**Kick-off: ducted FPV cinewhoop frame, two-inch**

Pilots who film indoors through goggles fly close to people and furniture. We already make motors, boards and propellers on our own lines; we now need the bare frame that carries them, sold as a kit and also built into our own aircraft. Plan for 10,000 frames a year. Owners must be able to strip and repair it with one hex key.

**Size and mass, bare frame**
- At most 150 mm long, 150 mm wide and 50 mm high.
- At most 30 g with its screws.

**Must carry**
- Four motors, each with three M1.4 screws on a 6.6 mm circle, a 51 mm propeller, up to 1 N of thrust and three 1 mm wires.
- A flight controller on a 25.5 mm M2 square, its USB-C socket reachable in the built aircraft.
- A video transmitter on a 20 or 25.5 mm M2 square, cased up to 32.5 x 30.5 mm with rounded corners. It runs hot.
- A 9 g camera, 20 mm wide, held by an M2 screw in each side and tilted by hand.
- A battery of up to 0.6 N on top. Its holder has three M2 screws in a triangle, 12 mm across and 13 mm along.
- A video antenna with a 3 mm stem, and a receiver antenna: either a T with a 3 mm junction or a 3 mm rod.

**Must survive**
- 30 N inward on any corner, without breaking and without a guard touching a blade.
- 50 N on any one point that meets the ground.
- 10 N from a finger, sideways on one camera mounting, with or without a camera fitted.

**Picture and radio**
- The rotors hover near 500 Hz. No more than a tenth of that shaking may reach the camera.
- The frame must not short the boards or screen the antennas.

Processes and suppliers are open.

**Design reasoning**

**What the brief comes down to**

Four 51 mm propellers set the plan size. The hard cases are a 30 N corner knock, 50 N on one ground contact, 10 N on a camera mounting, and 500 Hz shaking under a 9 g camera. The frame has no driven axis of its own; each rotor's 1 N of thrust is a load on its arm. Heights below are from the ground.

**1. Rotor spacing comes from the blade gap**

A 51 mm propeller with 2 mm of air all round needs a 55 mm bore. Where rings face each other they are 3.5 mm wide, which makes that 62 mm outside. With 4 mm between neighbouring rings, the rotor axes stand 66 mm apart. The outer arcs take the knocks and are 4.3 mm wide, so the frame is 66 + 55 + 2 x 4.3 = 129.6 mm long and wide.

**2. Three layers, not one moulding**

One moulding with arms and rings would save screws. But a 5 x 2 mm arm in polycarbonate (about 2.3 GPa), taken as free over the full 46.7 mm from centre to rotor, bends 1 x 46.7³ / (3 x 2300 x 3.33) = 4.4 mm under 1 N. It would also tie every broken ring to the whole frame.

So a stiff plate carries the motors, controller, battery and camera. A clear guard sits below it, and a cage for the transmitter below that. The motors hang under the plate and bring their propellers down to the rings.

**3. A plate that neither conducts nor screens**

The plate is 2 mm phenolic laminate, at about 8 GPa. The same arm then bends 1.3 mm, at 46.7 / (5 x 2² / 6) = 14 MPa.

- Carbon laminate is about seven times stiffer, but it conducts beside the solder joints and shadows the antennas.
- Aluminium does the same, and adds about 6 g to a 29.6 g frame.

The plate is routed, so inside corners are rounded. Windows lighten it and pass the battery lead. One window, 7.4 x 9.8 mm, passes a USB-C socket in its front half. The controller hangs beneath, turned 45 degrees, so its screws fall on the length and width axes and leave the diagonals to the arms.

**4. Rings that are cored, not solid**

The guard is injection-moulded polycarbonate, which is tough and clear. Each outer arc is an upside-down channel 5 mm high and 4.3 mm wide, with two walls of 1.25 mm at the root. A solid section would add about 450 mm x 6.9 mm² x 1.2 g/cm³ = 3.7 g and would sink as it cooled. Where rings face each other, one 1.8 mm wall is enough.

Bumpers stand 3.2 mm beyond the rings at the corners. Four gates can sit on them, so the melt fronts meet in the bridges and on the inner arcs, not on the arcs that take knocks.

**5. A cage that takes the landing**

The cage is also moulded polycarbonate. Its rails are 33 mm apart inside, for the cased transmitter, and its floor is slotted for cooling. The floor's underside is 1.8 mm up, so 1.3 mm screw heads stay 0.5 mm off the ground.

Each of the four posts ends in an ear 4 mm wide and 3 mm deep. A 50 N heel load acts 3.4 mm inboard of the ear's boss: 50 x 3.4 / (4 x 3² / 6) = 28 MPa, about half of what polycarbonate bears.

**6. Screw force kept off the polycarbonate**

Four M2 screws at 0.15 N m pull 0.15 / (0.2 x 0.002) = 375 N each. On the 7.7 mm² of guard under a collar that is 49 MPa, and the joint would creep loose.

So each aluminium spacer passes through the guard and stands on a brass insert moulded into the cage. Its collar only nips the guard, by 0.03 mm. The inserts stand 1 mm proud and locate the guard.

**7. A camera on hollow rubber balls**

Three silicone dampers carry a 1 mm phenolic platform: two in front, 32 mm apart, and one 21.3 mm behind.

- A solid 5.8 mm ball of 1 MPa rubber gives roughly 26.4 / 4.3 = 6 N/mm. The camera then bounces at about 227 Hz and passes a quarter of the shaking.
- A hollow ball with a 0.5 mm wall gives an estimated 0.8 N/mm. That makes √(3 x 800 / 0.009) / 2π = 82 Hz, and passes about 3% at 500 Hz before damping.

Two glass-filled nylon cheeks, 20 mm apart, push onto tenons of the platform. Glue holds them there, and the camera between them backs it up.

**8. Wires and antennas in soft fittings**

All of these are moulded TPU, made 0.3 mm tight on what they grip.

- A clip on each arm holds its motor wires underneath.
- A strap with two loops carries leads under the controller. Its bosses serve as nuts for the board's two side screws.
- A mount on the rear spacer holds both antennas at the tail.

**Making, at 10,000 a year**

- Injection moulded: guard, cage, cheeks and TPU fittings. The volume carries the tools; the clear parts have 1 degree of draft.
- Compression moulded: dampers.
- Routed: plate and platform.
- Turned: spacers and round nuts (aluminium, anodised), plate nuts (brass).
- Bought: M2 x 4 inserts, M2 x 18 joining screws, M2 x 10 controller screws. The screws have locking patches.

**Assembly**

1. Mould the cage round its inserts.
2. Lay the guard over the inserts.
3. Push the rear spacer into the antenna mount, then drop all four spacers into the guard.
4. Press three nuts into the plate. Fit the controller screws, round nuts, lead holder, wire clips and dampers.
5. Glue the cheeks to the platform and button it onto the dampers.
6. Lower the plate onto the spacers and drive the four joining screws.

For service, the same four screws open the stack and free the guard, cage or plate.

**Check against the brief**

- Length and width: met, 129.6 x 129.6 mm of 150.
- Height: met, 42.4 mm of 50 at the top of the cheeks.
- Mass: too close to call. Guard 13.3 + plate 6.2 + metal 5.2 + the rest 4.9 = 29.6 g. Only 0.4 g is left by estimate, and a plate 0.13 mm too thick uses it up. Frames must be weighed, and the plate lightened if they are over.
- Thrust, 1 N: met, 14 MPa in the arm, of about 120.
- Battery, 0.6 N, and its holder: met, at less than one rotor's thrust, with three M2 nuts in the 12 x 13 mm triangle.
- Motor, controller, transmitter and camera patterns: met, with holes on 6.6 mm circles, 25.5 mm squares and, in the cage, a 20 mm square. The cheeks are 20 mm apart, the camera tilts on its screws, and the 32.5 mm case has 33 mm between the rails.
- Motor wires: met, in a 3.8 x 1.1 mm channel under each arm.
- USB access: open. The window passes the socket, but lies between the battery holder's screws, so the holder must be drawn to clear it.
- Antennas: both held, in 2.7 mm bores, and no plate or moulding conducts to screen them. Range is to be tested.
- Boards not shorted: not secured yet. The plate insulates, but a holder screw that runs through its nut could touch the controller, so its length must be limited.
- Transmitter cooling: to be tested.
- Corner knock, 30 N: unproven on blade contact. With outer arcs only 3.5 mm wide, an estimated 24 N on the outer side of a ring would close the 2 mm gap. At the drawn 4.3 mm the arc's second moment is 30 mm⁴ instead of 17, so the gap closes at about 24 x 30 / 17 = 42 N, or at 37 N if a fifth of the give lies in the inner arcs. Then 30 N takes 2 x 30 / 37 = 1.6 mm, and play, warp and blade run-out must be shown to fit in the other 0.4 mm, or the outer arcs made wider still. Breakage and the gap at 30 N are to be tested.
- Landing, 50 N: not shown for the plate. The cage ear holds, and the spacer nearest the heel takes about 50 x (1/4 + 22/56) = 32 N. Plate struts 2 mm wide would then see 32 x 13 / (2 x 2 x 2² / 6) = 156 MPa, and the laminate bears about 120 MPa. The struts beside the side windows are therefore 4.2 mm wide and see 32 x 15.5 / (2 x 4.2 x 2² / 6) = 89 MPa. The worst section lies across a controller screw's hole in a side spur, with 5.3 mm of laminate left: 32 x 10 / (5.3 x 2² / 6) = 91 MPa. The hole's edge raises that, with only 120 / 91 = 1.3 in hand, so the notch must be worked out and the spur widened if it fails.
- Finger, 10 N: in doubt. If the rear damper alone holds the platform, as it may without a camera, a 3.2 mm rear bar would see 78 MPa in its plane and 62 MPa across it. At about 120 MPa for the laminate, that would allow only 8.6 N. The bar is therefore 4.8 mm wide and sees 35 + 41 = 76 MPa. The eye round its damper is 6.4 mm wide with a 3 mm hole, and sees 22 + 58 = 80 MPa. With a camera fitted both arms share, at about 38 MPa in the bar. But at 0.8 N/mm a lone damper would give 10 / 0.8 = 12.5 mm, so it may pull out. Its hold and the glue's must be worked out before release, or a stop added.
- Camera shaking: about 3% by estimate, to be tested.
- One hex key: 1.3 mm fits every frame screw, but fingers have yet to prove that they can hold the round nuts against the locking patches. If they can't, the plate must hold the nuts. The platform and its glued cheeks are changed as a unit.
- 10,000 a year: met by the processes chosen, at 10,000 / 250 = 40 frames a working day.

Still open: the laminate under each spacer's end bears 375 / 2.8 = 134 MPa and may relax, so screw tightness needs a test over time. If it drops, the spacer's end needs a smaller chamfer.

The corner knock must be tested before the frame is released, because a blade that strikes its guard can throw pieces at people nearby.

design.py (build123d, millimetres) builds the pieces and their assembly, and ends with product, the parts list, where each made piece names the folder of its shop programs. Its other words: bodies: what moves as one, the first standing still; joins: how the copies of a body hold; joints: a tree, each at 0 in the pose drawn; springs: their two ends; order: each copy with the way it comes from, and how far; show: about six seconds of the product at work; flexes: a piece that bends as the hinge; carries: the load of its use; yearly: how many are made in a year; spec: the ratings, loads, sizes and flows of such a product; tools: tool points with their payload; tolerances: datums, sizes and fits that matter, by piece.

FILE: design.py
"""Frame kit of a two-inch ducted camera quadcopter. The nose points to -x; the cage stands on z = 0."""
from math import acos, atan2, cos, degrees, radians, sin, sqrt, tan

from build123d import *


# ---- Layout
MOTOR_AT = 33                        # rotor axes at x, y = +-33
JOIN_AT = 28                         # joining screws, on the x and y axes
JOINS = [(JOIN_AT, 0), (0, JOIN_AT), (-JOIN_AT, 0), (0, -JOIN_AT)]
STACK_SQUARE = 25.5                  # standard M2 square of flight controllers and video transmitters, turned 45 degrees
SMALL_SQUARE = 20                    # the smaller standard square of video transmitters
STACK_AT = STACK_SQUARE / sqrt(2)
M2, M2_PITCH, M2_CLEAR = 2, 0.4, 2.2
GUARD_Z, GUARD_H = 16.5, 5
GUARD_TOP = GUARD_Z + GUARD_H
PLATE_Z, PLATE_T = 30, 2
PLATE_TOP = PLATE_Z + PLATE_T
QUARTERS = (0, 90, 180, 270)
DRAFT = 1                            # of the clear mouldings
SLOPE = tan(radians(DRAFT))
EDGE_R, LEAD_IN = 0.4, 0.3
PLAY = 0.1                           # of the pilots and sockets that locate one piece on another

# ---- Guard
RING_IN, RING_OUT = 27.5, 31.8       # the outer arcs are broad, to keep a knock off the blades
FACING_OUT = 31                      # the flange's edge where the rings face each other
WALL = 1                             # the thinnest wall
RING_WALL = 1.25                     # at its root; the groove between the two walls cores the ring out
INNER_WALL = 1.8                     # where the rings face each other and have one wall only
FLANGE_T, LIP_R = 1.3, 1.2           # LIP_R rounds the air inlet
FLANGE_Z = GUARD_TOP - FLANGE_T
BRIDGE_R = 5
BRIDGE_AT = MOTOR_AT + sqrt((RING_OUT + BRIDGE_R) ** 2 - MOTOR_AT ** 2)
OPENING_TO = 38.5                    # reach of the windows between the rings
WEB_W, GUARD_BOSS_D = 6, 5.6
RIB_PITCH, RIB_T = 4.1, 1.8          # two ribs under each screw web
BRIDGE_RIB_T = 1.2                   # ties the two walls together in the middle of each bridge
BUMPER_TIP, BUMPER_R, BUMPER_BLEND = 35, 9.5, 1.2
FOOT_H, FOOT_W, FOOT_T, FOOT_FLARE, FOOT_R, FOOT_BLEND = 4, 9, 1.4, 0.7, 1.5, 1
RELIEF_R, RELIEF_H = 25, 0.5         # the inner arcs stop short, round the transmitter

# ---- Cage
FLOOR_Z = 1.8
FLOOR_T, FLOOR_WAIST = 1.2, 14.6
FLOOR_WINDOW, FLOOR_WINDOW_R = 8, 1.2
FLOOR_SLOTS = ((7.2, 11, 2.4), (11.4, 16, 2))    # distance from the centre, length, width
POST_IN, POST_OUT, POST_W = 21.5, 23.8, 4.8      # the outer face is rounded
HEEL_FROM, HEEL_W, HEEL_R, ROOT_R = 20.4, 4.4, 0.9, 0.8   # the heels don't bulge beyond the posts
RAIL_IN, RAIL_T, RAIL_Z, RAIL_H = 16.5, 1.6, 7.5, 2
EAR_W, EAR_BOSS_D, EAR_BOSS_H = 4, 5.2, 3
EAR_T = EAR_BOSS_H
EAR_BLEND = 2                                    # the fillet between an ear and its post
INSERT_D, INSERT_L = 3.2, 4                      # standard M2 moulded-in insert; its knurl is left plain
INSERT_WAIST_D, INSERT_WAIST_L = 2.7, 0.8        # the plastic fills this groove, and holds it both ways
INSERT_Z = GUARD_Z - EAR_BOSS_H
INSERT_TOP = INSERT_Z + INSERT_L                 # it stands out of the ear, as the guard's dowel

# ---- Main plate
ARM_W, SPUR_W, SPUR_TO = 5, 5.4, 31              # diagonal arms; tail spur
SIDE_W, SIDE_EYE_R = 6.4, 3.5                    # the side spurs end in round eyes
MOTOR_PCD, MOTOR_HOLE, SHAFT_HOLE = 6.6, 1.5, 3  # standard face of a 1003 motor: three M1.4 on 6.6
PAD_R, LOBE_R = 3.2, 2.1
BLEND_R = 0.8                                    # smallest inside corner
PRONG_X, PRONG_Y, PRONG_R, NOSE_X = -55, 16, 2.7, -33.7
DAMPERS = ((PRONG_X, -PRONG_Y), (PRONG_X, PRONG_Y), (NOSE_X, 0))
DAMPER_HOLE, SEAT_D, SEAT_T = 3, 7.6, 1          # the plate is thinned to SEAT_T round each damper
SEATS = [(x - 1, y) for x, y in DAMPERS]
NUTS = ((-23.2, 0), (-10.2, -6), (-10.2, 6))     # M2 nuts for a holder on top
NUT_D, NUT_FLANGE_D, NUT_FLANGE_T, NUT_SEAT_D = 3.2, 4.8, 0.5, 5
NUT_WALL = 1.5                                   # between a nut and the window
USB_X, USB_L, USB_W = -12.2, 7.4, 9.8            # its front half passes a USB-C socket (8.94 x 3.26) with 0.2 or more all round
CENTRE_WINDOW = (13, 8, 1.5)
SPUR, SIDE = SPUR_W / 2, SIDE_W / 2
ARM_EDGE = ARM_W / sqrt(2)                       # an arm's edges lie at |x| - |y| = +-ARM_EDGE
ARM_END = (MOTOR_AT + ARM_EDGE / 2, MOTOR_AT - ARM_EDGE / 2)
PLATE_EDGE = (                                   # corners (x, y, radius) of the +y half, from tail to nose
    (SPUR_TO, SPUR, 1), (23.2, SPUR, 1.5), (28.6, 28.6 - ARM_EDGE, 3), (ARM_END[0], ARM_END[1], 0), (ARM_END[1], ARM_END[0], 0),
    (SIDE, SIDE + ARM_EDGE, 5.7), (SIDE, JOIN_AT, 0), (-SIDE, JOIN_AT, 0), (-SIDE, SIDE + ARM_EDGE, 5.7),
    (-ARM_END[1], ARM_END[0], 0), (-33, 30, 0), (-31.5, 25.7, 0), (PRONG_X, 17.7, 0), (PRONG_X, 14.7, 0),
    (-29.3, 12.3, 4.5), (-29.6, 4, 1.2), (NOSE_X - PRONG_R, 2.4, 2.3))
PLATE_WINDOWS = (
    ((-52, 16.7, 1.6), (-25, 24.8, 2), (-28.7, 14.5, 1)),                                                   # in the prong
    ((-23.2, 23.2 - ARM_EDGE, 2), (-27, 8.2, 5), (-25.4, 3.6, 1), (-21.8, 3.6, 2), (-14.3, 14.3 - ARM_EDGE, 1)),   # for the battery lead
    ((-6.4, 10, 1), (-4.2, 7.7, 1), (4.2, 7.7, 1), (6.4, 10, 1), (2.3, 13, 1), (-2.3, 13, 1)),          # beside the battery's seat
    ((25.7, 25.7 - ARM_EDGE, 1.1), (SPUR + 1 + ARM_EDGE, SPUR + 1, 5), (21.3, SPUR + 1, 1.2)))                        # inside the rear brace

# ---- Camera suspension
DAMPER_GAP, DAMPER_D, DAMPER_FLANGE_D, DAMPER_FLANGE_T, DAMPER_BORE = 4.3, 5.8, 4.6, 0.9, 1.6
DAMPER_WALL = 0.5                                # a hollow ball of 30 Shore A: 0.8 N/mm, so the camera bounces at 80 Hz, a sixth of the rotors' hover speed
DAMPER_SQUEEZE = 0.4                             # its necks are this much thicker than their holes
DECK_Z, DECK_T, DECK_EYE_R = PLATE_TOP + DAMPER_GAP, 1, 2.4
DECK_IN, DECK_OUT, DECK_BAR_W = 12, 15.6, 4.8
REAR_EYE_R = 3.2                                 # the rear damper may have to hold the platform alone
DECK_IN_R, DECK_OUT_R = 6, 7
CAMERA_W, CAMERA_X, CAMERA_RISE = 20, -47, 3.3   # standard 20 mm camera, pivoting on two M2 screws
CHEEK_T, CHEEK_W, CHEEK_DROP = 1, 4.6, 3.7
TENON_W, TENON_RELIEF_R = 3.6, 0.55              # a tenon on each arm passes through its cheek's socket
SOCKET_W, SOCKET_H, SOCKET_R = 6.2, 2.7, 0.8     # the socket stops on the arm's edge, and the camera keeps it there
SOCKET_L = DECK_IN - CAMERA_W / 2
DAMPER_Z, CAMERA_Z = PLATE_TOP + DAMPER_GAP / 2, DECK_Z + DECK_T / 2 + CAMERA_RISE
ROCK = 3                                         # degrees each way, which is 1 mm at the front dampers

# ---- Soft fittings
SQUEEZE = 0.3                                    # by which a TPU fitting is narrower than what it grips
CLIP_AT, CLIP_L, CLIP_W, CLIP_DROP, CLIP_WALL = 23.5, 5, 6.6, 1.8, 0.7
CLIP_HOOK, CLIP_HOOK_H, CLIP_LAND = 0.6, 1.1, 0.25   # the hooks' ramps reach past the arm's edges
HOLDER_W, HOLDER_WALL, LOOP_H, LOOP_FROM, LOOP_TO = 5, 0.7, 2.6, 2.7, 15.7
HOLDER_BOSS_D, HOLDER_RISE = 4, 2
HOLDER_HOLE = M2 - SQUEEZE                       # the thread of a controller screw bites in it
MOUNT_W, SLEEVE_FROM, SLEEVE_TO = 6.2, 24.5, 30.6
TAIL_FROM, TAIL_X, TAIL_Z, TAIL_TOP = SPUR_TO + PLAY, 37.7, PLATE_Z - 1.5, PLATE_TOP + 0.6
GUSSET_Z, NECK_X = PLATE_Z - 6, 35
STEM_D = 3                                       # of a video or rod antenna, and of a T antenna's junction
GRIP_D = STEM_D - SQUEEZE
STEM_X = 34.3                                    # a through hole takes the T antenna's feed down, or grips a rod antenna
TEE_X, TEE_Z, TEE_D = 41.8, PLATE_Z + 8, 4.6     # holds the receiver's T antenna
TEE_EYE_AT, TEE_EYE_D, TEE_EYE_L, TEE_EYE_BORE = 14, 3.8, 2, 1.4
TEE_MOUTH, MOUTH_FLARE = 2, 15                   # the junction snaps in from above
TEE_EYE_MOUTH = 1                                # the eyes are slit too, so that stiff legs needn't be bent
FEED_W, FEED_Z = 2, TAIL_TOP - 0.8               # the feed's channel down the neck
TEE_ARM_D, TEE_ARM_OFF = 1.8, (-2, -1.2)
TUBE_X, TUBE_Z, TUBE_LEAN, TUBE_D, TUBE_L = 26.6, PLATE_Z - 2.4, 27, 4.6, 12   # grips the video antenna's stem
TUBE_Y, TUBE_SCARF = -(SPUR + PLAY + TUBE_D / 2), 55

# ---- Hardware
# A spacer passes through the guard and stands on its insert: the screw's 375 N (0.15 N m) runs through metal, and the collar only nips the guard.
SPACER_D, SPACER_SEAT = 3.5, 0.5                 # its top enters a seat in the plate
SPACER_H = PLATE_Z + SPACER_SEAT - INSERT_TOP
COLLAR_D, COLLAR_T, NIP = 5, 0.8, 0.03
NIP_AT = COLLAR_D / 2 - LEAD_IN                  # the radius at which the collar bears
GUARD_BAND, SPIGOT_BAND = 0.04, 0.01             # plus or minus, on the bosses' height and the spigot's length, so that the spigot always seats
SPIGOT_D, SPIGOT_L = INSERT_D, GUARD_TOP - NIP - INSERT_TOP
COLLAR_TOP = INSERT_TOP + SPIGOT_L + COLLAR_T
ROUND_NUT_D, ROUND_NUT_H = 3.4, 2                # knurled, for fingers or pliers
JOIN_SCREW_L = 18                                # 3.5 of it in the insert
# Plate 2, round nut 2, the board on its own grommets 3; then the lead holder's bosses at the sides, and the board's own nuts fore and aft.
STACK_SCREW_L = 10
HEAD_D, HEAD_H, HEAD_KEY = 3.5, 1.3, 1.3         # M2 button head
PRESS = 0.03                                     # interference of the plate nuts' knurl; their flanges take the load
CHAMFER = 0.15
UP = (Align.CENTER, Align.CENTER, Align.MIN)


def polar(radius, angle, about=(0, 0)):
    return about[0] + radius * cos(radians(angle)), about[1] + radius * sin(radians(angle))


def beside(along, across, angle):
    """A point beside the ray at this angle; across is anticlockwise."""
    return polar(across, angle + 90, polar(along, angle))


def rounded(*corners):
    """A face through corners (x, y, radius)."""
    with BuildSketch(mode=Mode.PRIVATE) as shape:
        with BuildLine():
            FilletPolyline(*[c[:2] for c in corners], radius=[c[2] for c in corners], close=True)
        make_face()
    face = shape.sketch.face()
    return face if face.normal_at().Z > 0 else -face


def both_sides(*corners):
    """The corners of the +y half, followed by their mirror images."""
    return [*corners, *[(x, -y, r) for x, y, r in reversed(corners)]]


def nose_on(radius, tip, tip_radius):
    """A rounded nose along x, with flanks that run into a circle about the origin."""
    spread = acos((radius - tip_radius) / (tip - tip_radius))
    x, y = polar(radius, degrees(spread))
    return rounded((0, 0, 0), (x, -y, 0), (radius / cos(spread), 0, tip_radius), (x, y, 0))


def inside_corners(face):
    """The sharp corners of a profile that a round cutter couldn't reach."""
    found = []
    for corner in face.vertices():
        at = Vector(corner)
        ways = [e % 0 if (e @ 0 - at).length < 1e-4 else -(e % 1) for e in face.edges() if min((e @ 0 - at).length, (e @ 1 - at).length) < 1e-4]
        middle = ways[0] + ways[1]
        if middle.length > 0.05 and not face.is_inside(at + middle.normalized() * 0.05):
            found.append(corner)
    return found


def rotor_axes():
    """The four rotor axes, each with x pointing outward."""
    return PolarLocations(MOTOR_AT * sqrt(2), 4, 45)


# ======================================================================== Guard
def guard_outline(radius):
    """Four arcs of this radius round the rotors, joined by four hollow bridges."""
    turn = degrees(atan2(BRIDGE_AT - MOTOR_AT, MOTOR_AT))
    with BuildSketch(mode=Mode.PRIVATE) as outline:
        with BuildLine():
            for q in QUARTERS:
                rotor, following = (polar(MOTOR_AT * sqrt(2), q + a) for a in (45, 135))
                end = polar(radius, q + 180 - turn, rotor)
                ThreePointArc(polar(radius, q - 90 + turn, rotor), polar(radius, q + 45, rotor), end)
                ThreePointArc(end, polar(BRIDGE_AT - (RING_OUT + BRIDGE_R - radius), q + 90), polar(radius, q + turn, following))
        make_face()
    return outline.sketch.face()


def between_rings(radius, reach):
    """The star of free room between four circles of this radius."""
    with BuildSketch(mode=Mode.PRIVATE) as star:
        Rectangle(2 * reach, 2 * reach)
        with rotor_axes():
            Circle(radius, mode=Mode.SUBTRACT)
    return star.sketch


def guard_openings():
    """The middle opening of the flange, and the four windows beyond the screw webs."""
    with BuildSketch(mode=Mode.PRIVATE) as openings:
        add(between_rings(FACING_OUT, OPENING_TO))
        with PolarLocations(JOIN_AT, 4):
            Rectangle(WEB_W, 2 * WEB_W, mode=Mode.SUBTRACT)
        fillet(openings.vertices(), WALL)
    return openings.sketch


def guard_flange():
    """The top of the rings, with the corner bumpers and the rounded air inlets."""
    with BuildPart(mode=Mode.PRIVATE) as flange:
        with BuildSketch(Plane.XY.offset(FLANGE_Z)):
            add(guard_outline(RING_OUT))
            with rotor_axes():
                add(nose_on(RING_OUT, BUMPER_TIP, BUMPER_R))
                Circle(RING_IN, mode=Mode.SUBTRACT)
        extrude(amount=FLANGE_T)
        fillet(flange.faces().sort_by(Axis.Z)[-1].outer_wire().edges(), EDGE_R)
        fillet([e for w in flange.faces().sort_by(Axis.Z)[-1].inner_wires() for e in w.edges()], LIP_R)
        with BuildSketch(Plane.XY.offset(FLANGE_Z)):
            add(guard_openings())
        extrude(amount=FLANGE_T, mode=Mode.SUBTRACT)
    return flange.part


def guard_foot():
    """The outer wall, carried on downward; about its rotor axis, pointing along x."""
    bottom, half = GUARD_Z - FOOT_H, FOOT_W / 2
    root, tip = (SLOPE * (FLANGE_Z - z) for z in (GUARD_Z, bottom))
    inner, outer = RING_OUT - RING_WALL, RING_OUT - RING_WALL + FOOT_T
    wide = half + FOOT_FLARE + FOOT_BLEND
    side = ((half, bottom, FOOT_R), (half + FOOT_FLARE, GUARD_Z, FOOT_BLEND), (wide, GUARD_Z, 0), (wide + EDGE_R, GUARD_TOP, 0))
    with BuildPart(mode=Mode.PRIVATE) as foot:
        with BuildSketch(Plane.XZ):
            Polygon((inner + root, GUARD_Z), (inner + tip, bottom), (outer - tip, bottom), (outer, FLANGE_Z), (inner + WALL / 2, FLANGE_Z), align=None)
        revolve(axis=Axis.Z)
        with BuildSketch(Plane.YZ):
            add(rounded(*side, *[(-y, z, r) for y, z, r in reversed(side)]))
        extrude(amount=BUMPER_TIP, mode=Mode.INTERSECT)
    return foot.part


def bumper_blend():
    """The fillet between a bumper and the outer wall, which runs out along the bumper's flanks; placed like the foot."""
    start, toe = (RING_OUT - EDGE_R / 4, FLANGE_Z - BUMPER_BLEND - EDGE_R / 4), (RING_OUT + BUMPER_BLEND, FLANGE_Z)
    with BuildPart(mode=Mode.PRIVATE) as blend:
        with BuildSketch(Plane.XZ):
            with BuildLine():
                Polyline(start, (RING_OUT - WALL / 2, FLANGE_Z), toe)
                RadiusArc(toe, start, -BUMPER_BLEND - EDGE_R)
            make_face()
        revolve(axis=Axis.Z)
        with BuildSketch(Plane.XY.offset(GUARD_Z)):
            add(nose_on(RING_OUT - EDGE_R / 2, BUMPER_TIP - EDGE_R / 2, BUMPER_R))
        extrude(amount=GUARD_H, mode=Mode.INTERSECT)
    return blend.part


def make_guard():
    depth = FLANGE_Z - GUARD_Z
    lean = SLOPE * depth
    with BuildPart(mode=Mode.PRIVATE) as groove:
        with BuildSketch(Plane.XY.offset(GUARD_Z)):
            add(guard_outline(RING_OUT - RING_WALL + lean))
        extrude(amount=depth, taper=DRAFT)
        with BuildSketch(Plane.XY.offset(FLANGE_Z)):
            add(guard_outline(RING_IN + RING_WALL))
        extrude(amount=-depth, taper=DRAFT, mode=Mode.SUBTRACT)
    with BuildPart() as guard:
        # walls
        with BuildSketch(Plane.XY.offset(FLANGE_Z)):
            add(guard_outline(RING_OUT))
        extrude(amount=-depth, taper=DRAFT)
        with Locations((0, 0, GUARD_Z)), rotor_axes():
            Cone(RING_IN + lean, RING_IN, depth, align=UP, mode=Mode.SUBTRACT)
        add(groove.part, mode=Mode.SUBTRACT)
        with BuildSketch(Plane.XY.offset(FLANGE_Z)):   # a rib across the groove in each bridge
            with PolarLocations(BRIDGE_AT - BRIDGE_R - (RING_OUT - RING_IN) / 2, 4):
                Rectangle(RING_OUT - RING_IN - RING_WALL, BRIDGE_RIB_T)
        extrude(amount=-depth, taper=DRAFT)
        with BuildSketch(Plane.XY.offset(GUARD_Z)) as pocket:
            add(between_rings(RING_IN + INNER_WALL - lean, BRIDGE_AT - BRIDGE_R))
            with PolarLocations(BRIDGE_AT, 4):
                Circle(BRIDGE_R + RING_OUT - RING_IN - lean, mode=Mode.SUBTRACT)
            fillet(pocket.vertices(), BLEND_R)
        extrude(amount=depth, taper=DRAFT, mode=Mode.SUBTRACT)
        with Locations((0, 0, GUARD_Z)):
            Cone(RELIEF_R + RELIEF_H, RELIEF_R, RELIEF_H, align=UP, mode=Mode.SUBTRACT)
        # screw bosses, each tied to its two rings by a pair of ribs
        with BuildSketch(Plane.XY.offset(FLANGE_Z)):
            with PolarLocations(JOIN_AT, 4), GridLocations(RIB_PITCH, 0, 2, 1):
                Rectangle(RIB_T, JOIN_AT)
            with rotor_axes():
                Circle(RING_IN + WALL / 2, mode=Mode.SUBTRACT)
        extrude(amount=-depth, taper=DRAFT)
        with Locations((0, 0, GUARD_Z)), PolarLocations(JOIN_AT, 4):
            Cone(GUARD_BOSS_D / 2, GUARD_BOSS_D / 2 + lean, depth, align=UP)
        add(guard_flange())
        with rotor_axes():
            add(guard_foot())
            add(bumper_blend())
        # pilot holes: an insert enters each from below, a spacer from above
        pilot = (SPIGOT_D + PLAY) / 2
        with Locations((0, 0, GUARD_Z)), PolarLocations(JOIN_AT, 4):
            Cone(pilot + SLOPE * GUARD_H, pilot, GUARD_H, align=UP, mode=Mode.SUBTRACT)
        chamfer(guard.edges(Select.LAST).filter_by(GeomType.CIRCLE), LEAD_IN)
    return guard.part


# ======================================================================== Cage
def post_section(z):
    """A corner post at height z. For draft it leans outward and is widest at the rails."""
    inner, outer = POST_IN + SLOPE * z, POST_OUT + SLOPE * z
    half = POST_W / 2 - SLOPE * abs(z - RAIL_Z)
    flank = (RAIL_IN + RAIL_T + SLOPE * (z - RAIL_Z + RAIL_H)) * sqrt(2)
    with BuildSketch(Plane.XY.offset(z), mode=Mode.PRIVATE) as section:
        with BuildLine():
            Polyline((flank - half, half), (inner, half), (inner, -half), (flank - half, -half))
            ThreePointArc((flank - half, -half), (outer, 0), (flank - half, half))
        make_face()
    return section.sketch.face()


def floor_outline():
    """A square on its corners, hollowed toward the four rotors."""
    half, tip = POST_W / 2 - SLOPE * (RAIL_Z + RAIL_H), POST_IN + WALL / 2
    with BuildSketch(mode=Mode.PRIVATE) as outline:
        with BuildLine():
            for q in QUARTERS:
                Polyline(beside(POST_IN, -half, q), beside(tip, -half, q), beside(tip, half, q), beside(POST_IN, half, q))
                ThreePointArc(beside(POST_IN, half, q), polar(FLOOR_WAIST, q + 45), beside(POST_IN, -half, q + 90))
        make_face()
    return outline.sketch


def insert_body():
    """The outside of an insert: two knurled bands and a waist; z = 0 is its lower end."""
    with BuildPart(mode=Mode.PRIVATE) as body:
        Cylinder(INSERT_D / 2, INSERT_L, align=UP)
        chamfer(body.edges().sort_by(Axis.Z)[-1], CHAMFER)
        with BuildSketch(Plane.XY.offset(EAR_BOSS_H / 2)):
            Circle(INSERT_D)
            Circle(INSERT_WAIST_D / 2, mode=Mode.SUBTRACT)
        extrude(amount=INSERT_WAIST_L / 2, both=True, mode=Mode.SUBTRACT)
    return body.part


def cage_corner():
    """The post on +x, with its heel and its ear."""
    floor_top, ear_z = FLOOR_Z + FLOOR_T, GUARD_Z - EAR_T
    with BuildPart(mode=Mode.PRIVATE) as corner:
        loft([post_section(z) for z in (0, RAIL_Z, GUARD_Z)], ruled=True)
        fillet(corner.faces().sort_by(Axis.Z)[0].edges().sort_by(Axis.X)[-1], HEEL_R)
        with BuildSketch(Plane.XZ):   # the heel's toe, and a fillet on the floor
            add(rounded((HEEL_FROM, 0, HEEL_R), (POST_IN + WALL / 2, 0, 0), (POST_IN + WALL / 2, floor_top + ROOT_R, 0), (POST_IN + EDGE_R, floor_top + ROOT_R, 0),
                        (POST_IN - EDGE_R / 2, floor_top, ROOT_R), (HEEL_FROM - LEAD_IN, floor_top, 0), (HEEL_FROM - LEAD_IN, FLOOR_Z, 0)))
        extrude(amount=HEEL_W / 2, both=True)
        with BuildSketch(Plane.XZ):   # the ear, blended into the post
            add(rounded((POST_IN + WALL, GUARD_Z, 0), (JOIN_AT, GUARD_Z, 0), (JOIN_AT, ear_z, 0), (POST_OUT, ear_z, EAR_BLEND), (POST_IN + WALL, ear_z - 2 * EAR_T, 0)))
        extrude(amount=EAR_W / 2, both=True)
        with Locations((JOIN_AT, 0, INSERT_Z)):
            Cylinder(EAR_BOSS_D / 2, EAR_BOSS_H, align=UP)
            add(insert_body(), mode=Mode.SUBTRACT)
    return corner.part


def make_cage():
    with BuildPart() as cage:
        with BuildSketch(Plane.XY.offset(FLOOR_Z)):
            add(floor_outline())
            RectangleRounded(FLOOR_WINDOW, FLOOR_WINDOW, FLOOR_WINDOW_R, rotation=45, mode=Mode.SUBTRACT)
            for distance, length, width in FLOOR_SLOTS:
                with PolarLocations(distance, 4, 45):
                    RectangleRounded(width, length, width / 3, mode=Mode.SUBTRACT)
            for square in (SMALL_SQUARE, STACK_SQUARE):
                with PolarLocations(square / sqrt(2), 4):
                    Circle(M2_CLEAR / 2, mode=Mode.SUBTRACT)
        extrude(amount=FLOOR_T)
        with PolarLocations(0, 4):
            add(cage_corner())
        with BuildSketch(Plane.XY.offset(RAIL_Z)):   # rails from post to post
            Rectangle(2 * (RAIL_IN + RAIL_T), 2 * (RAIL_IN + RAIL_T), rotation=45)
            Rectangle(2 * RAIL_IN, 2 * RAIL_IN, rotation=45, mode=Mode.SUBTRACT)
            with PolarLocations(POST_OUT, 4):
                Rectangle(2 * POST_W, POST_W - EDGE_R / 2, mode=Mode.SUBTRACT)
        extrude(amount=RAIL_H / 2, both=True, taper=DRAFT)
    return cage.part


# ======================================================================== Laminate pieces
def plate_profile():
    """The plate's outline and windows, without its drilled holes."""
    with BuildSketch(mode=Mode.PRIVATE) as profile:
        add(rounded(*both_sides(*PLATE_EDGE)))
        with rotor_axes():   # three-lobed motor pads
            Circle(PAD_R)
            add(nose_on(PAD_R, MOTOR_PCD / 2 + LOBE_R, LOBE_R))
            with PolarLocations(MOTOR_PCD / 2, 2, 120, 240):
                Circle(LOBE_R)
        with Locations(*DAMPERS[:2]):
            Circle(PRONG_R)
        with Locations(*JOINS[1::2]):
            Circle(SIDE_EYE_R)
        fillet(inside_corners(profile.face()), BLEND_R)
        for corners in PLATE_WINDOWS:
            for side in (1, -1):
                add(rounded(*[(x, side * y, r) for x, y, r in corners]), mode=Mode.SUBTRACT)
        RectangleRounded(*CENTRE_WINDOW, mode=Mode.SUBTRACT)
        with BuildSketch(mode=Mode.SUBTRACT) as usb:
            with Locations((USB_X, 0)):
                Rectangle(USB_L, USB_W)
            with Locations(*NUTS):
                Circle(NUT_D / 2 + NUT_WALL, mode=Mode.SUBTRACT)
            fillet(usb.vertices(), BLEND_R)
    return profile.face()


def plate_holes():
    """Drill diameter: places."""
    pads = [(polar(MOTOR_AT * sqrt(2), q + 45), q + 45) for q in QUARTERS]
    return {MOTOR_HOLE: [polar(MOTOR_PCD / 2, angle + k, at) for at, angle in pads for k in (0, 120, 240)],
            M2_CLEAR: [polar(STACK_AT, q) for q in QUARTERS] + JOINS,
            SHAFT_HOLE: [at for at, _ in pads] + list(DAMPERS),
            NUT_D: list(NUTS)}


def make_main_plate():
    with BuildPart() as plate:
        extrude(plate_profile(), PLATE_T, dir=(0, 0, 1))
        for diameter, places in plate_holes().items():
            with Locations(*places):
                Hole(diameter / 2)
        with Locations(*SEATS):
            Cylinder(SEAT_D / 2, PLATE_T - SEAT_T, align=UP, mode=Mode.SUBTRACT)
        with Locations(*NUTS):
            Cylinder(NUT_SEAT_D / 2, NUT_FLANGE_T, align=UP, mode=Mode.SUBTRACT)
        with Locations(*JOINS):
            Cylinder((SPACER_D + PLAY) / 2, SPACER_SEAT, align=UP, mode=Mode.SUBTRACT)
    return plate.part


def platform_profile():
    """A wishbone with three eyes, and a tenon for a cheek on each arm."""
    bar, relief = DECK_BAR_W / 2, TENON_RELIEF_R / sqrt(2)
    with BuildSketch(mode=Mode.PRIVATE) as profile:
        add(rounded(*both_sides(
            (NOSE_X + bar, DECK_OUT, DECK_OUT_R), (CAMERA_X - CHEEK_W / 2, DECK_OUT, DECK_OUT_R), (PRONG_X, PRONG_Y + 1, 0), (PRONG_X, PRONG_Y - 2, 0),
            (CAMERA_X - SOCKET_W / 2 - 1.2, DECK_IN, 1), (NOSE_X - bar, DECK_IN, DECK_IN_R))))
        with Locations(*DAMPERS[:2]):
            Circle(DECK_EYE_R)
        with Locations(DAMPERS[2]):
            Circle(REAR_EYE_R)
        fillet(inside_corners(profile.face()), 2 * BLEND_R)
        with Locations((CAMERA_X, 0)):
            with GridLocations(0, 2 * DECK_IN, 1, 2):
                RectangleRounded(TENON_W, 2 * (SOCKET_L - PLAY), LEAD_IN)
            with GridLocations(TENON_W + 2 * relief, 2 * (DECK_IN - relief), 2, 2):   # clears the cutter's radius from the tenons' roots
                Circle(TENON_RELIEF_R, mode=Mode.SUBTRACT)
    return profile.face()


def make_camera_platform():
    with BuildPart() as platform:
        extrude(platform_profile(), DECK_T, dir=(0, 0, 1))
        with Locations(*DAMPERS):
            Hole(DAMPER_HOLE / 2)
    return platform.part


# ======================================================================== Camera cheek
def make_camera_cheek():
    """Upright along y, with its socket on the origin; z = 0 lies against the camera."""
    with BuildPart() as cheek:
        with BuildSketch():
            with Locations((0, (CAMERA_RISE - CHEEK_DROP) / 2)):
                SlotCenterToCenter(CAMERA_RISE + CHEEK_DROP, CHEEK_W, rotation=90)
        extrude(amount=CHEEK_T)
        with BuildSketch():
            RectangleRounded(SOCKET_W, SOCKET_H, SOCKET_R)
        extrude(amount=SOCKET_L)
        with BuildSketch():
            Rectangle(TENON_W + PLAY, DECK_T + PLAY)
        extrude(amount=SOCKET_L, mode=Mode.SUBTRACT)
        chamfer(cheek.faces().sort_by(Axis.Z)[-1].inner_wires()[0].edges(), LEAD_IN)
        with Locations((0, CAMERA_RISE)):
            Hole(M2_CLEAR / 2)
    return cheek.part


# ======================================================================== Soft pieces
def make_damper():
    """A thin hollow ball with a neck and a flange at each end; z = 0 is its middle."""
    neck, shoulder = (DAMPER_HOLE + DAMPER_SQUEEZE) / 2, DAMPER_GAP / 2
    lip, end, ceiling = shoulder + SEAT_T, shoulder + SEAT_T + DAMPER_FLANGE_T, shoulder - DAMPER_WALL
    flange, bore, ball, room = DAMPER_FLANGE_D / 2, DAMPER_BORE / 2, DAMPER_D / 2, DAMPER_D / 2 - DAMPER_WALL
    seat, corner = sqrt(ball ** 2 - shoulder ** 2), sqrt(room ** 2 - ceiling ** 2)
    with BuildPart() as damper:
        with BuildSketch(Plane.XZ):
            with BuildLine():
                ThreePointArc((seat, -shoulder), (ball, 0), (seat, shoulder))
                for s in (1, -1):
                    FilletPolyline((seat, s * shoulder), (neck, s * shoulder), (neck, s * lip), (flange, s * lip), (flange, s * end),
                                   (bore, s * end), (bore, s * ceiling), (corner, s * ceiling), radius=[0, 0, 0, EDGE_R, 0, EDGE_R])
                ThreePointArc((corner, -ceiling), (room, 0), (corner, ceiling))
            make_face()
        revolve(axis=Axis.Z)
    return damper.part


def make_wire_clip():
    """Along x; z = 0 is the plate's underside. Three motor wires lie between its floor and the arm."""
    side, arm, mouth = CLIP_W / 2, (ARM_W - SQUEEZE) / 2, ARM_W / 2 - CLIP_HOOK
    top = PLATE_T + CLIP_HOOK_H
    half = [(side, -CLIP_DROP), (side, top), ((ARM_W + SQUEEZE) / 2, top), (mouth, PLATE_T + CLIP_LAND), (mouth, PLATE_T),
            (arm, PLATE_T), (arm, 0), (mouth, 0), (mouth, CLIP_WALL - CLIP_DROP)]
    with BuildPart() as clip:
        with BuildSketch(Plane.YZ):
            Polygon(*half, *[(-y, z) for y, z in reversed(half)], align=None)
        extrude(amount=CLIP_L / 2, both=True)
    return clip.part


def make_lead_holder():
    """Two flat loops under a strap, whose bosses are the board's nuts on the controller's side screws. z = 0 is the top of the bosses."""
    loop = LOOP_TO - LOOP_FROM
    with BuildPart() as holder:
        with BuildSketch(Plane.XY.offset(-HOLDER_RISE)):
            SlotCenterToCenter(2 * STACK_AT, HOLDER_W, rotation=90)
        extrude(amount=-HOLDER_WALL)
        with BuildSketch(Plane.YZ):
            with Locations((0, -HOLDER_RISE - LOOP_H / 2)), GridLocations(LOOP_FROM + LOOP_TO, 0, 2, 1):
                RectangleRounded(loop, LOOP_H, EDGE_R)
                RectangleRounded(loop - 2 * HOLDER_WALL, LOOP_H - 2 * HOLDER_WALL, EDGE_R, mode=Mode.SUBTRACT)
        extrude(amount=HOLDER_W / 2, both=True)
        with Locations((0, 0, -HOLDER_RISE)), GridLocations(0, 2 * STACK_AT, 1, 2):
            Cylinder(HOLDER_BOSS_D / 2, HOLDER_RISE, align=UP)
            Hole(HOLDER_HOLE / 2)
    return holder.part


def tube_plane():
    """The foot of the antenna tube; z runs up the tube."""
    return Plane(Location((TUBE_X, TUBE_Y, TUBE_Z), (0, TUBE_LEAN, 0)))


def scarf_plane():
    """The tube's foot is cut on the slant, for the lead to leave."""
    return Plane(tube_plane().location * Location((0, STEM_D / 2, 0), (-TUBE_SCARF, 0, 0)))


def tube_bore():
    """Closed all round, with a lead-in at the top."""
    with BuildPart(mode=Mode.PRIVATE) as bore:
        with Locations(tube_plane()):
            Cylinder(GRIP_D / 2, TUBE_L, align=UP)
        with Locations(tube_plane().offset(TUBE_L - LEAD_IN)):
            Cone(GRIP_D / 2, GRIP_D / 2 + LEAD_IN, LEAD_IN, align=UP)
    return bore.part


def tee_plane():
    """The middle of the T antenna; z runs along it."""
    return Plane((TEE_X, 0, TEE_Z), x_dir=(1, 0, 0), z_dir=(0, -1, 0))


def snap_seat(bore, mouth):
    """A round seat about the origin that opens along y, through two lips with a lead-in."""
    lips = sqrt(bore ** 2 - mouth ** 2) / 2
    half = [(mouth / 2, 0), (mouth / 2, lips + CHAMFER), (mouth / 2 + TEE_D / 2 * tan(radians(MOUTH_FLARE)), lips + CHAMFER + TEE_D / 2)]
    with BuildSketch(mode=Mode.PRIVATE) as seat:
        Circle(bore / 2)
        Polygon(*half, *[(-x, y) for x, y in reversed(half)], align=None)
    return seat.sketch


def eye_outline():
    """An eye about the origin, drawn out toward its arm."""
    reach, angle = sqrt(TEE_ARM_OFF[0] ** 2 + TEE_ARM_OFF[1] ** 2), degrees(atan2(TEE_ARM_OFF[1], TEE_ARM_OFF[0]))
    with BuildSketch(mode=Mode.PRIVATE) as eye:
        Circle(TEE_EYE_D / 2)
        add(nose_on(TEE_EYE_D / 2, reach + TEE_ARM_D / 2, TEE_ARM_D / 2), rotation=angle)
    return eye.sketch


def tee_room():
    """What a T antenna takes: its junction in the head, its legs in the eyes, and its feed down the neck."""
    with BuildPart(mode=Mode.PRIVATE) as room:
        with BuildSketch(tee_plane()):
            add(snap_seat(GRIP_D, TEE_MOUTH))
        extrude(amount=MOUNT_W / 2, both=True)
        with BuildSketch(tee_plane().offset(TEE_EYE_AT), tee_plane().offset(-TEE_EYE_AT)):
            add(snap_seat(TEE_EYE_BORE, TEE_EYE_MOUTH))
        extrude(amount=TEE_EYE_L / 2, both=True)
        with BuildSketch(Plane.XZ):
            Polygon((STEM_X, FEED_Z), (STEM_X + GRIP_D / 2 + EDGE_R, FEED_Z), (TEE_X, TEE_Z - GRIP_D / 2 + CHAMFER), (TEE_X, TEE_Z + TEE_D), (STEM_X, TEE_Z + TEE_D), align=None)
        extrude(amount=FEED_W / 2, both=True)
    return room.part


def make_antenna_mount():
    half = MOUNT_W / 2
    with BuildPart(mode=Mode.PRIVATE) as tube:
        with BuildSketch(tube_plane()):
            Circle(TUBE_D / 2)
            Rectangle(TUBE_D, TUBE_D / 2, align=(Align.CENTER, Align.MIN))
        extrude(amount=TUBE_L)
        split(bisect_by=scarf_plane())
        with BuildSketch(Plane.XY.offset(TAIL_Z)):   # a web ties it to the tail
            Polygon((JOIN_AT + 1, -SPUR - PLAY), (JOIN_AT + 1, -half - WALL), (TAIL_FROM + WALL, -half - WALL), (STEM_X - 1, -half), (STEM_X - 1, -SPUR - PLAY), align=None)
        extrude(amount=TAIL_TOP - TAIL_Z)
        add(tube_bore(), mode=Mode.SUBTRACT)
    with BuildPart(mode=Mode.PRIVATE) as tail:   # it lies against the end of the plate and can't turn
        with BuildSketch(Plane.XY.offset(TAIL_Z)):
            add(rounded(*both_sides((TAIL_X + half, half, half - EDGE_R), (TAIL_FROM, half, 0))))
        extrude(amount=TAIL_TOP - TAIL_Z)
        chamfer(tail.faces().sort_by(Axis.Z)[-1].edges().sort_by(Axis.X)[0], EDGE_R)
    with BuildPart() as mount:
        # sleeve round the rear spacer
        with BuildSketch(Plane.XY.offset(COLLAR_TOP)):
            add(rounded(*both_sides((SLEEVE_TO, half, 1.5), (SLEEVE_FROM, half, EDGE_R))))
        extrude(amount=PLATE_Z - COLLAR_TOP)
        with BuildSketch(Plane.XZ):   # gusset
            Polygon((JOIN_AT, GUSSET_Z), (STEM_X - 1, TAIL_Z + EDGE_R), (STEM_X - 1, PLATE_Z), (JOIN_AT, PLATE_Z), align=None)
        extrude(amount=half - 2 * EDGE_R, both=True)
        add(tail.part)
        # neck, which blends from the round tail into the head
        with BuildSketch(Plane.XY.offset(TAIL_TOP)):
            add(rounded(*both_sides((TAIL_X + half, half, half - EDGE_R), (NECK_X, half, 0))))
        with BuildSketch(Plane.XY.offset(TEE_Z + TEE_D / 3)):
            add(rounded(*both_sides((TEE_X + TEE_D / 3, half, EDGE_R), (TEE_X - TEE_D / 4, half, 0))))
        loft(ruled=True)
        # head, two arms and two eyes for the T antenna
        with Locations(tee_plane()):
            Cylinder(TEE_D / 2, MOUNT_W)
            with Locations(TEE_ARM_OFF):
                Cylinder(TEE_ARM_D / 2, 2 * TEE_EYE_AT)
        with BuildSketch(tee_plane().offset(TEE_EYE_AT), tee_plane().offset(-TEE_EYE_AT)):
            add(eye_outline())
        extrude(amount=TEE_EYE_L / 2, both=True)
        add(tee_room(), mode=Mode.SUBTRACT)
        add(tube.part)
        with Locations((JOIN_AT, 0, COLLAR_TOP)):
            Cylinder((SPACER_D - SQUEEZE) / 2, PLATE_Z - COLLAR_TOP, align=UP, mode=Mode.SUBTRACT)
            Cone((SPACER_D - SQUEEZE) / 2 + LEAD_IN, (SPACER_D - SQUEEZE) / 2, LEAD_IN, align=UP, mode=Mode.SUBTRACT)
        with Locations((STEM_X, 0, COLLAR_TOP)):
            Cylinder(GRIP_D / 2, TEE_Z - COLLAR_TOP, align=UP, mode=Mode.SUBTRACT)
    return mount.part


# ======================================================================== Hardware
def make_spacer():
    """A spigot through the guard, a collar on it, and a pillar up to the plate; z = 0 stands on the insert."""
    with BuildPart() as spacer:
        Cylinder(SPIGOT_D / 2, SPIGOT_L, align=UP)
        with Locations((0, 0, SPIGOT_L)):
            Cylinder(COLLAR_D / 2, COLLAR_T, align=UP)
            Cylinder(SPACER_D / 2, SPACER_H - SPIGOT_L, align=UP)
        chamfer(spacer.edges().sort_by(Axis.Z)[0], CHAMFER)
        chamfer(spacer.edges().sort_by(Axis.Z)[-1], LEAD_IN)
        Hole(M2_CLEAR / 2)
    return spacer.part


def make_round_nut():
    with BuildPart() as nut:
        Cylinder(ROUND_NUT_D / 2, ROUND_NUT_H, align=UP)
        chamfer(nut.edges().filter_by(GeomType.CIRCLE), CHAMFER)
        Hole(M2 / 2)
    return nut.part


def make_insert():
    with BuildPart() as insert:
        add(insert_body())
        Hole(M2 / 2)
    return insert.part


def make_plate_nut():
    with BuildPart() as nut:
        Cylinder((NUT_D + PRESS) / 2, PLATE_T, align=UP)
        chamfer(nut.edges().sort_by(Axis.Z)[-1], CHAMFER)
        Cylinder(NUT_FLANGE_D / 2, NUT_FLANGE_T, align=UP)
        Hole(M2 / 2)
    return nut.part


def make_screw(length):
    """M2 button head socket screw."""
    with BuildPart() as screw:
        with BuildSketch(Plane.XZ):
            with BuildLine():
                Polyline((HEAD_D / 4, HEAD_H), (0, HEAD_H), (0, -length), (M2 / 2 - CHAMFER, -length), (M2 / 2, CHAMFER - length),
                         (M2 / 2, 0), (HEAD_D / 2, 0), (HEAD_D / 2, HEAD_H / 4))
                RadiusArc((HEAD_D / 2, HEAD_H / 4), (HEAD_D / 4, HEAD_H), -HEAD_D / 2)
            make_face()
        revolve(axis=Axis.Z)
        with BuildSketch(Plane.XY.offset(HEAD_H)):
            RegularPolygon(HEAD_KEY / 2, 6, major_radius=False)
        extrude(amount=-0.75 * HEAD_H, mode=Mode.SUBTRACT)
    return screw.part


if __name__ == "__main__":
    insert, spacer, plate_nut, round_nut = make_insert(), make_spacer(), make_plate_nut(), make_round_nut()
    join_screw, stack_screw = make_screw(JOIN_SCREW_L), make_screw(STACK_SCREW_L)
    damper, cheek, clip = make_damper(), make_camera_cheek(), make_wire_clip()
    assembly = Compound(children=[
        Location() * make_guard(),  # Guard-1
        Location() * make_cage(),  # Cage-1
        Location((0, 0, PLATE_Z)) * make_main_plate(),  # Main plate-1
        *[Location((*at, INSERT_Z)) * insert for at in JOINS],  # Insert
        *[Location((*at, INSERT_TOP)) * spacer for at in JOINS],  # Spacer
        *[Location((*at, PLATE_TOP)) * join_screw for at in JOINS],  # Joining screw
        *[Location((*at, PLATE_Z)) * plate_nut for at in NUTS],  # Plate nut
        *[Location((*polar(STACK_AT, q), PLATE_TOP)) * stack_screw for q in QUARTERS],  # Controller screw
        *[Location((*polar(STACK_AT, q), PLATE_Z - ROUND_NUT_H)) * round_nut for q in QUARTERS],  # Round nut
        *[Location((*polar(CLIP_AT, q + 45), PLATE_Z), q + 45) * clip for q in QUARTERS],  # Wire clip
        Location((0, 0, PLATE_Z - ROUND_NUT_H)) * make_lead_holder(),  # Lead holder-1
        Location() * make_antenna_mount(),  # Antenna mount-1
        *[Location((*at, DAMPER_Z)) * damper for at in DAMPERS],  # Damper
        Location((0, 0, DECK_Z)) * make_camera_platform(),  # Camera platform-1
        *[Location((CAMERA_X, side * CAMERA_W / 2, DECK_Z + DECK_T / 2), (90, 90 + 90 * side, 0)) * cheek for side in (-1, 1)],  # Camera cheek
    ])


def copies(name, count):
    return [f"{name}-{k + 1}" for k in range(count)]


def m2_thread(male, length):
    return [{"male": male, "d": M2, "pitch": M2_PITCH, "from": [0, 0, 0], "to": [0, 0, length]}]


TRUE_LAMINATE = "carbon-fibre laminate, 3K twill"
LAMINATE = "phenolic laminate"
SMOKED = "#909090 clear"
ABOVE, BELOW = [0, 0, 1], [0, 0, -1]
THRUST_N, BATTERY_N, CAMERA_KG = 1, 0.6, 0.009   # one rotor; the largest pack; the camera
KNOCK_N, LANDING_N, FINGER_N = 30, 50, 10        # on a bumper; on the cage; on a camera eye

product = {
    "name": "Ducted FPV cinewhoop frame, two-inch",
    "yearly": 10000,
    "pieces": {
        "Guard": {"folder": "guard", "material": "PC", "finish": SMOKED},
        "Cage": {"folder": "cage", "material": "PC", "finish": SMOKED},
        "Main plate": {"folder": "main_plate", "material": LAMINATE, "finish": "black plastic"},
        "Camera platform": {"folder": "camera_platform", "material": LAMINATE, "finish": "black plastic"},
        "Camera cheek": {"folder": "camera_cheek", "material": "PA6-GF30", "finish": "black plastic"},
        "Damper": {"folder": "damper", "material": "silicone", "finish": "black rubber"},
        "Wire clip": {"folder": "wire_clip", "material": "TPU", "finish": "black plastic"},
        "Lead holder": {"folder": "lead_holder", "material": "TPU", "finish": "black plastic"},
        "Antenna mount": {"folder": "antenna_mount", "material": "TPU", "finish": "black plastic"},
        "Spacer": {"folder": "spacer", "material": "aluminium 6061-T6", "finish": "black anodised"},
        "Round nut": {"folder": "round_nut", "material": "aluminium 6061-T6", "finish": "black anodised", "threads": m2_thread(False, ROUND_NUT_H)},
        "Plate nut": {"folder": "plate_nut", "material": "brass C360", "finish": "brass", "threads": m2_thread(False, PLATE_T)},
        "Insert": {"bought": f"knurled moulded-in insert M2 x {INSERT_L} x {INSERT_D}", "material": "brass", "finish": "brass", "threads": m2_thread(False, INSERT_L)},
        "Joining screw": {"bought": f"button head socket screw M2 x {JOIN_SCREW_L} with locking patch", "material": "steel", "finish": "blackened steel",
                          "threads": m2_thread(True, -JOIN_SCREW_L)},
        "Controller screw": {"bought": f"button head socket screw M2 x {STACK_SCREW_L} with locking patch", "material": "steel", "finish": "blackened steel",
                             "threads": m2_thread(True, -STACK_SCREW_L)},
    },
    "bodies": {"frame": ["Cage-1"], "rear damper": ["Damper-3"], "platform": ["Camera platform-1", *copies("Camera cheek", 2)]},
    "joins": [
        *[["Cage-1", c, "overmould"] for c in copies("Insert", 4)],
        *[[c, "Main plate-1", "press"] for c in copies("Plate nut", 3)],
        *[[c, "Main plate-1", "snap"] for c in copies("Wire clip", 4) + copies("Damper", 3)],
        ["Damper-3", "Camera platform-1", "snap"],
        *[[c, "Camera platform-1", "glue"] for c in copies("Camera cheek", 2)],
        ["Lead holder-1", "Controller screw-2", "press"], ["Lead holder-1", "Controller screw-4", "press"],
        ["Antenna mount-1", "Spacer-1", "press"],
    ],
    # The kit is sold without motors or electronics, so no axis is driven.
    "joints": [
        {"name": "camera roll", "type": "hinge", "on": "frame", "moves": "rear damper", "at": [NOSE_X, 0, DAMPER_Z], "axis": [1, 0, 0],
         "range": [-ROCK, ROCK], "flexes": "Damper-3"},
        {"name": "camera pitch", "type": "hinge", "on": "rear damper", "moves": "platform", "at": [NOSE_X, 0, DAMPER_Z], "axis": [0, 1, 0],
         "range": [-ROCK, ROCK], "flexes": "Damper-3"},
    ],
    "springs": [{"copy": c, "from": ["frame", [*at, PLATE_TOP]], "to": ["platform", [*at, DECK_Z]]} for c, at in zip(copies("Damper", 2), DAMPERS)],
    "order": [
        {"put": copies("Insert", 4)},
        {"put": ["Cage-1"], "from": BELOW, "travel": 20},   # moulded round them
        {"put": ["Guard-1"], "from": ABOVE, "travel": 20},
        {"group": "tail", "steps": [{"put": ["Antenna mount-1"]}, {"put": ["Spacer-1"], "from": BELOW, "travel": 12}]},
        {"put": ["@tail"], "from": ABOVE, "travel": 20},
        {"put": copies("Spacer", 4)[1:], "from": ABOVE, "travel": 15},
        {"group": "deck", "steps": [
            {"put": ["Main plate-1"]},
            {"put": copies("Plate nut", 3), "from": BELOW, "travel": 10},
            {"put": copies("Controller screw", 4), "from": ABOVE, "travel": 15},
            {"put": copies("Round nut", 4), "from": BELOW, "travel": 12},
            {"put": ["Lead holder-1"], "from": BELOW, "travel": 12},
            {"put": copies("Wire clip", 4), "from": BELOW, "travel": 10},
            {"put": copies("Damper", 3), "from": ABOVE, "travel": 10},
            {"group": "carrier", "steps": [
                {"put": ["Camera platform-1"]},
                {"put": ["Camera cheek-1"], "from": [0, 1, 0], "travel": 6},
                {"put": ["Camera cheek-2"], "from": [0, -1, 0], "travel": 6}]},
            {"put": ["@carrier"], "from": ABOVE, "travel": 15}]},
        {"put": ["@deck"], "from": ABOVE, "travel": 30},
        {"put": copies("Joining screw", 4), "from": ABOVE, "travel": 25},
    ],
    "show": [{"move": {"camera pitch": pitch * ROCK, "camera roll": roll * ROCK}, "seconds": 0.5}
             for pitch, roll in ((1, 0), (-1, 0), (1, 0), (-1, 0), (0, 1), (0, -1), (0, 1), (0, -1), (0.6, 0.6), (-0.6, -0.6), (0.3, -0.3), (0, 0))],
    "carries": [{"on": ["Main plate-1"], "newtons": BATTERY_N}, {"on": copies("Camera cheek", 2), "newtons": 10 * CAMERA_KG}],
    "tools": [{"on": "Camera cheek-1", "at": [CAMERA_X, 0, CAMERA_Z], "payload_kg": CAMERA_KG}],
    "tolerances": {
        "Guard": {"datums": [[JOIN_AT + NIP_AT, 0, GUARD_Z]],   # each boss alike, from its own foot
                  "features": [{"at": [JOIN_AT + NIP_AT, 0, GUARD_TOP], "place": GUARD_BAND}]},
        "Spacer": {"datums": [[(SPIGOT_D + M2_CLEAR) / 4, 0, 0], [SPIGOT_D / 2, 0, SPIGOT_L / 2]],
                   "features": [{"at": [NIP_AT, 0, SPIGOT_L], "place": SPIGOT_BAND}]},
    },
    "spec": {
        "size": [2 * (MOTOR_AT + RING_OUT), 2 * (MOTOR_AT + RING_OUT), None], "grams": 29.6,
        "mates": [["Main plate-1", f"PCD {MOTOR_PCD}"], ["Main plate-1", f"holes {STACK_SQUARE}"],
                  ["Cage-1", f"holes {STACK_SQUARE}"], ["Cage-1", f"holes {SMALL_SQUARE}"]],
        "loads": [*[{"on": "Main plate-1", "newtons": THRUST_N, "way": ABOVE, "at": [*polar(MOTOR_AT * sqrt(2), q + 45), PLATE_Z]} for q in QUARTERS],
                  {"on": "Guard-1", "newtons": KNOCK_N, "way": [1, 1, 0], "at": [*polar(MOTOR_AT * sqrt(2) + BUMPER_TIP, 225), FLANGE_Z]},
                  {"on": "Cage-1", "newtons": LANDING_N, "way": ABOVE, "at": [POST_IN + WALL / 2, 0, 0]},
                  {"on": "Camera cheek-1", "newtons": FINGER_N, "way": [0, -1, 0], "at": [CAMERA_X, -CAMERA_W / 2, CAMERA_Z]}],
    },
}
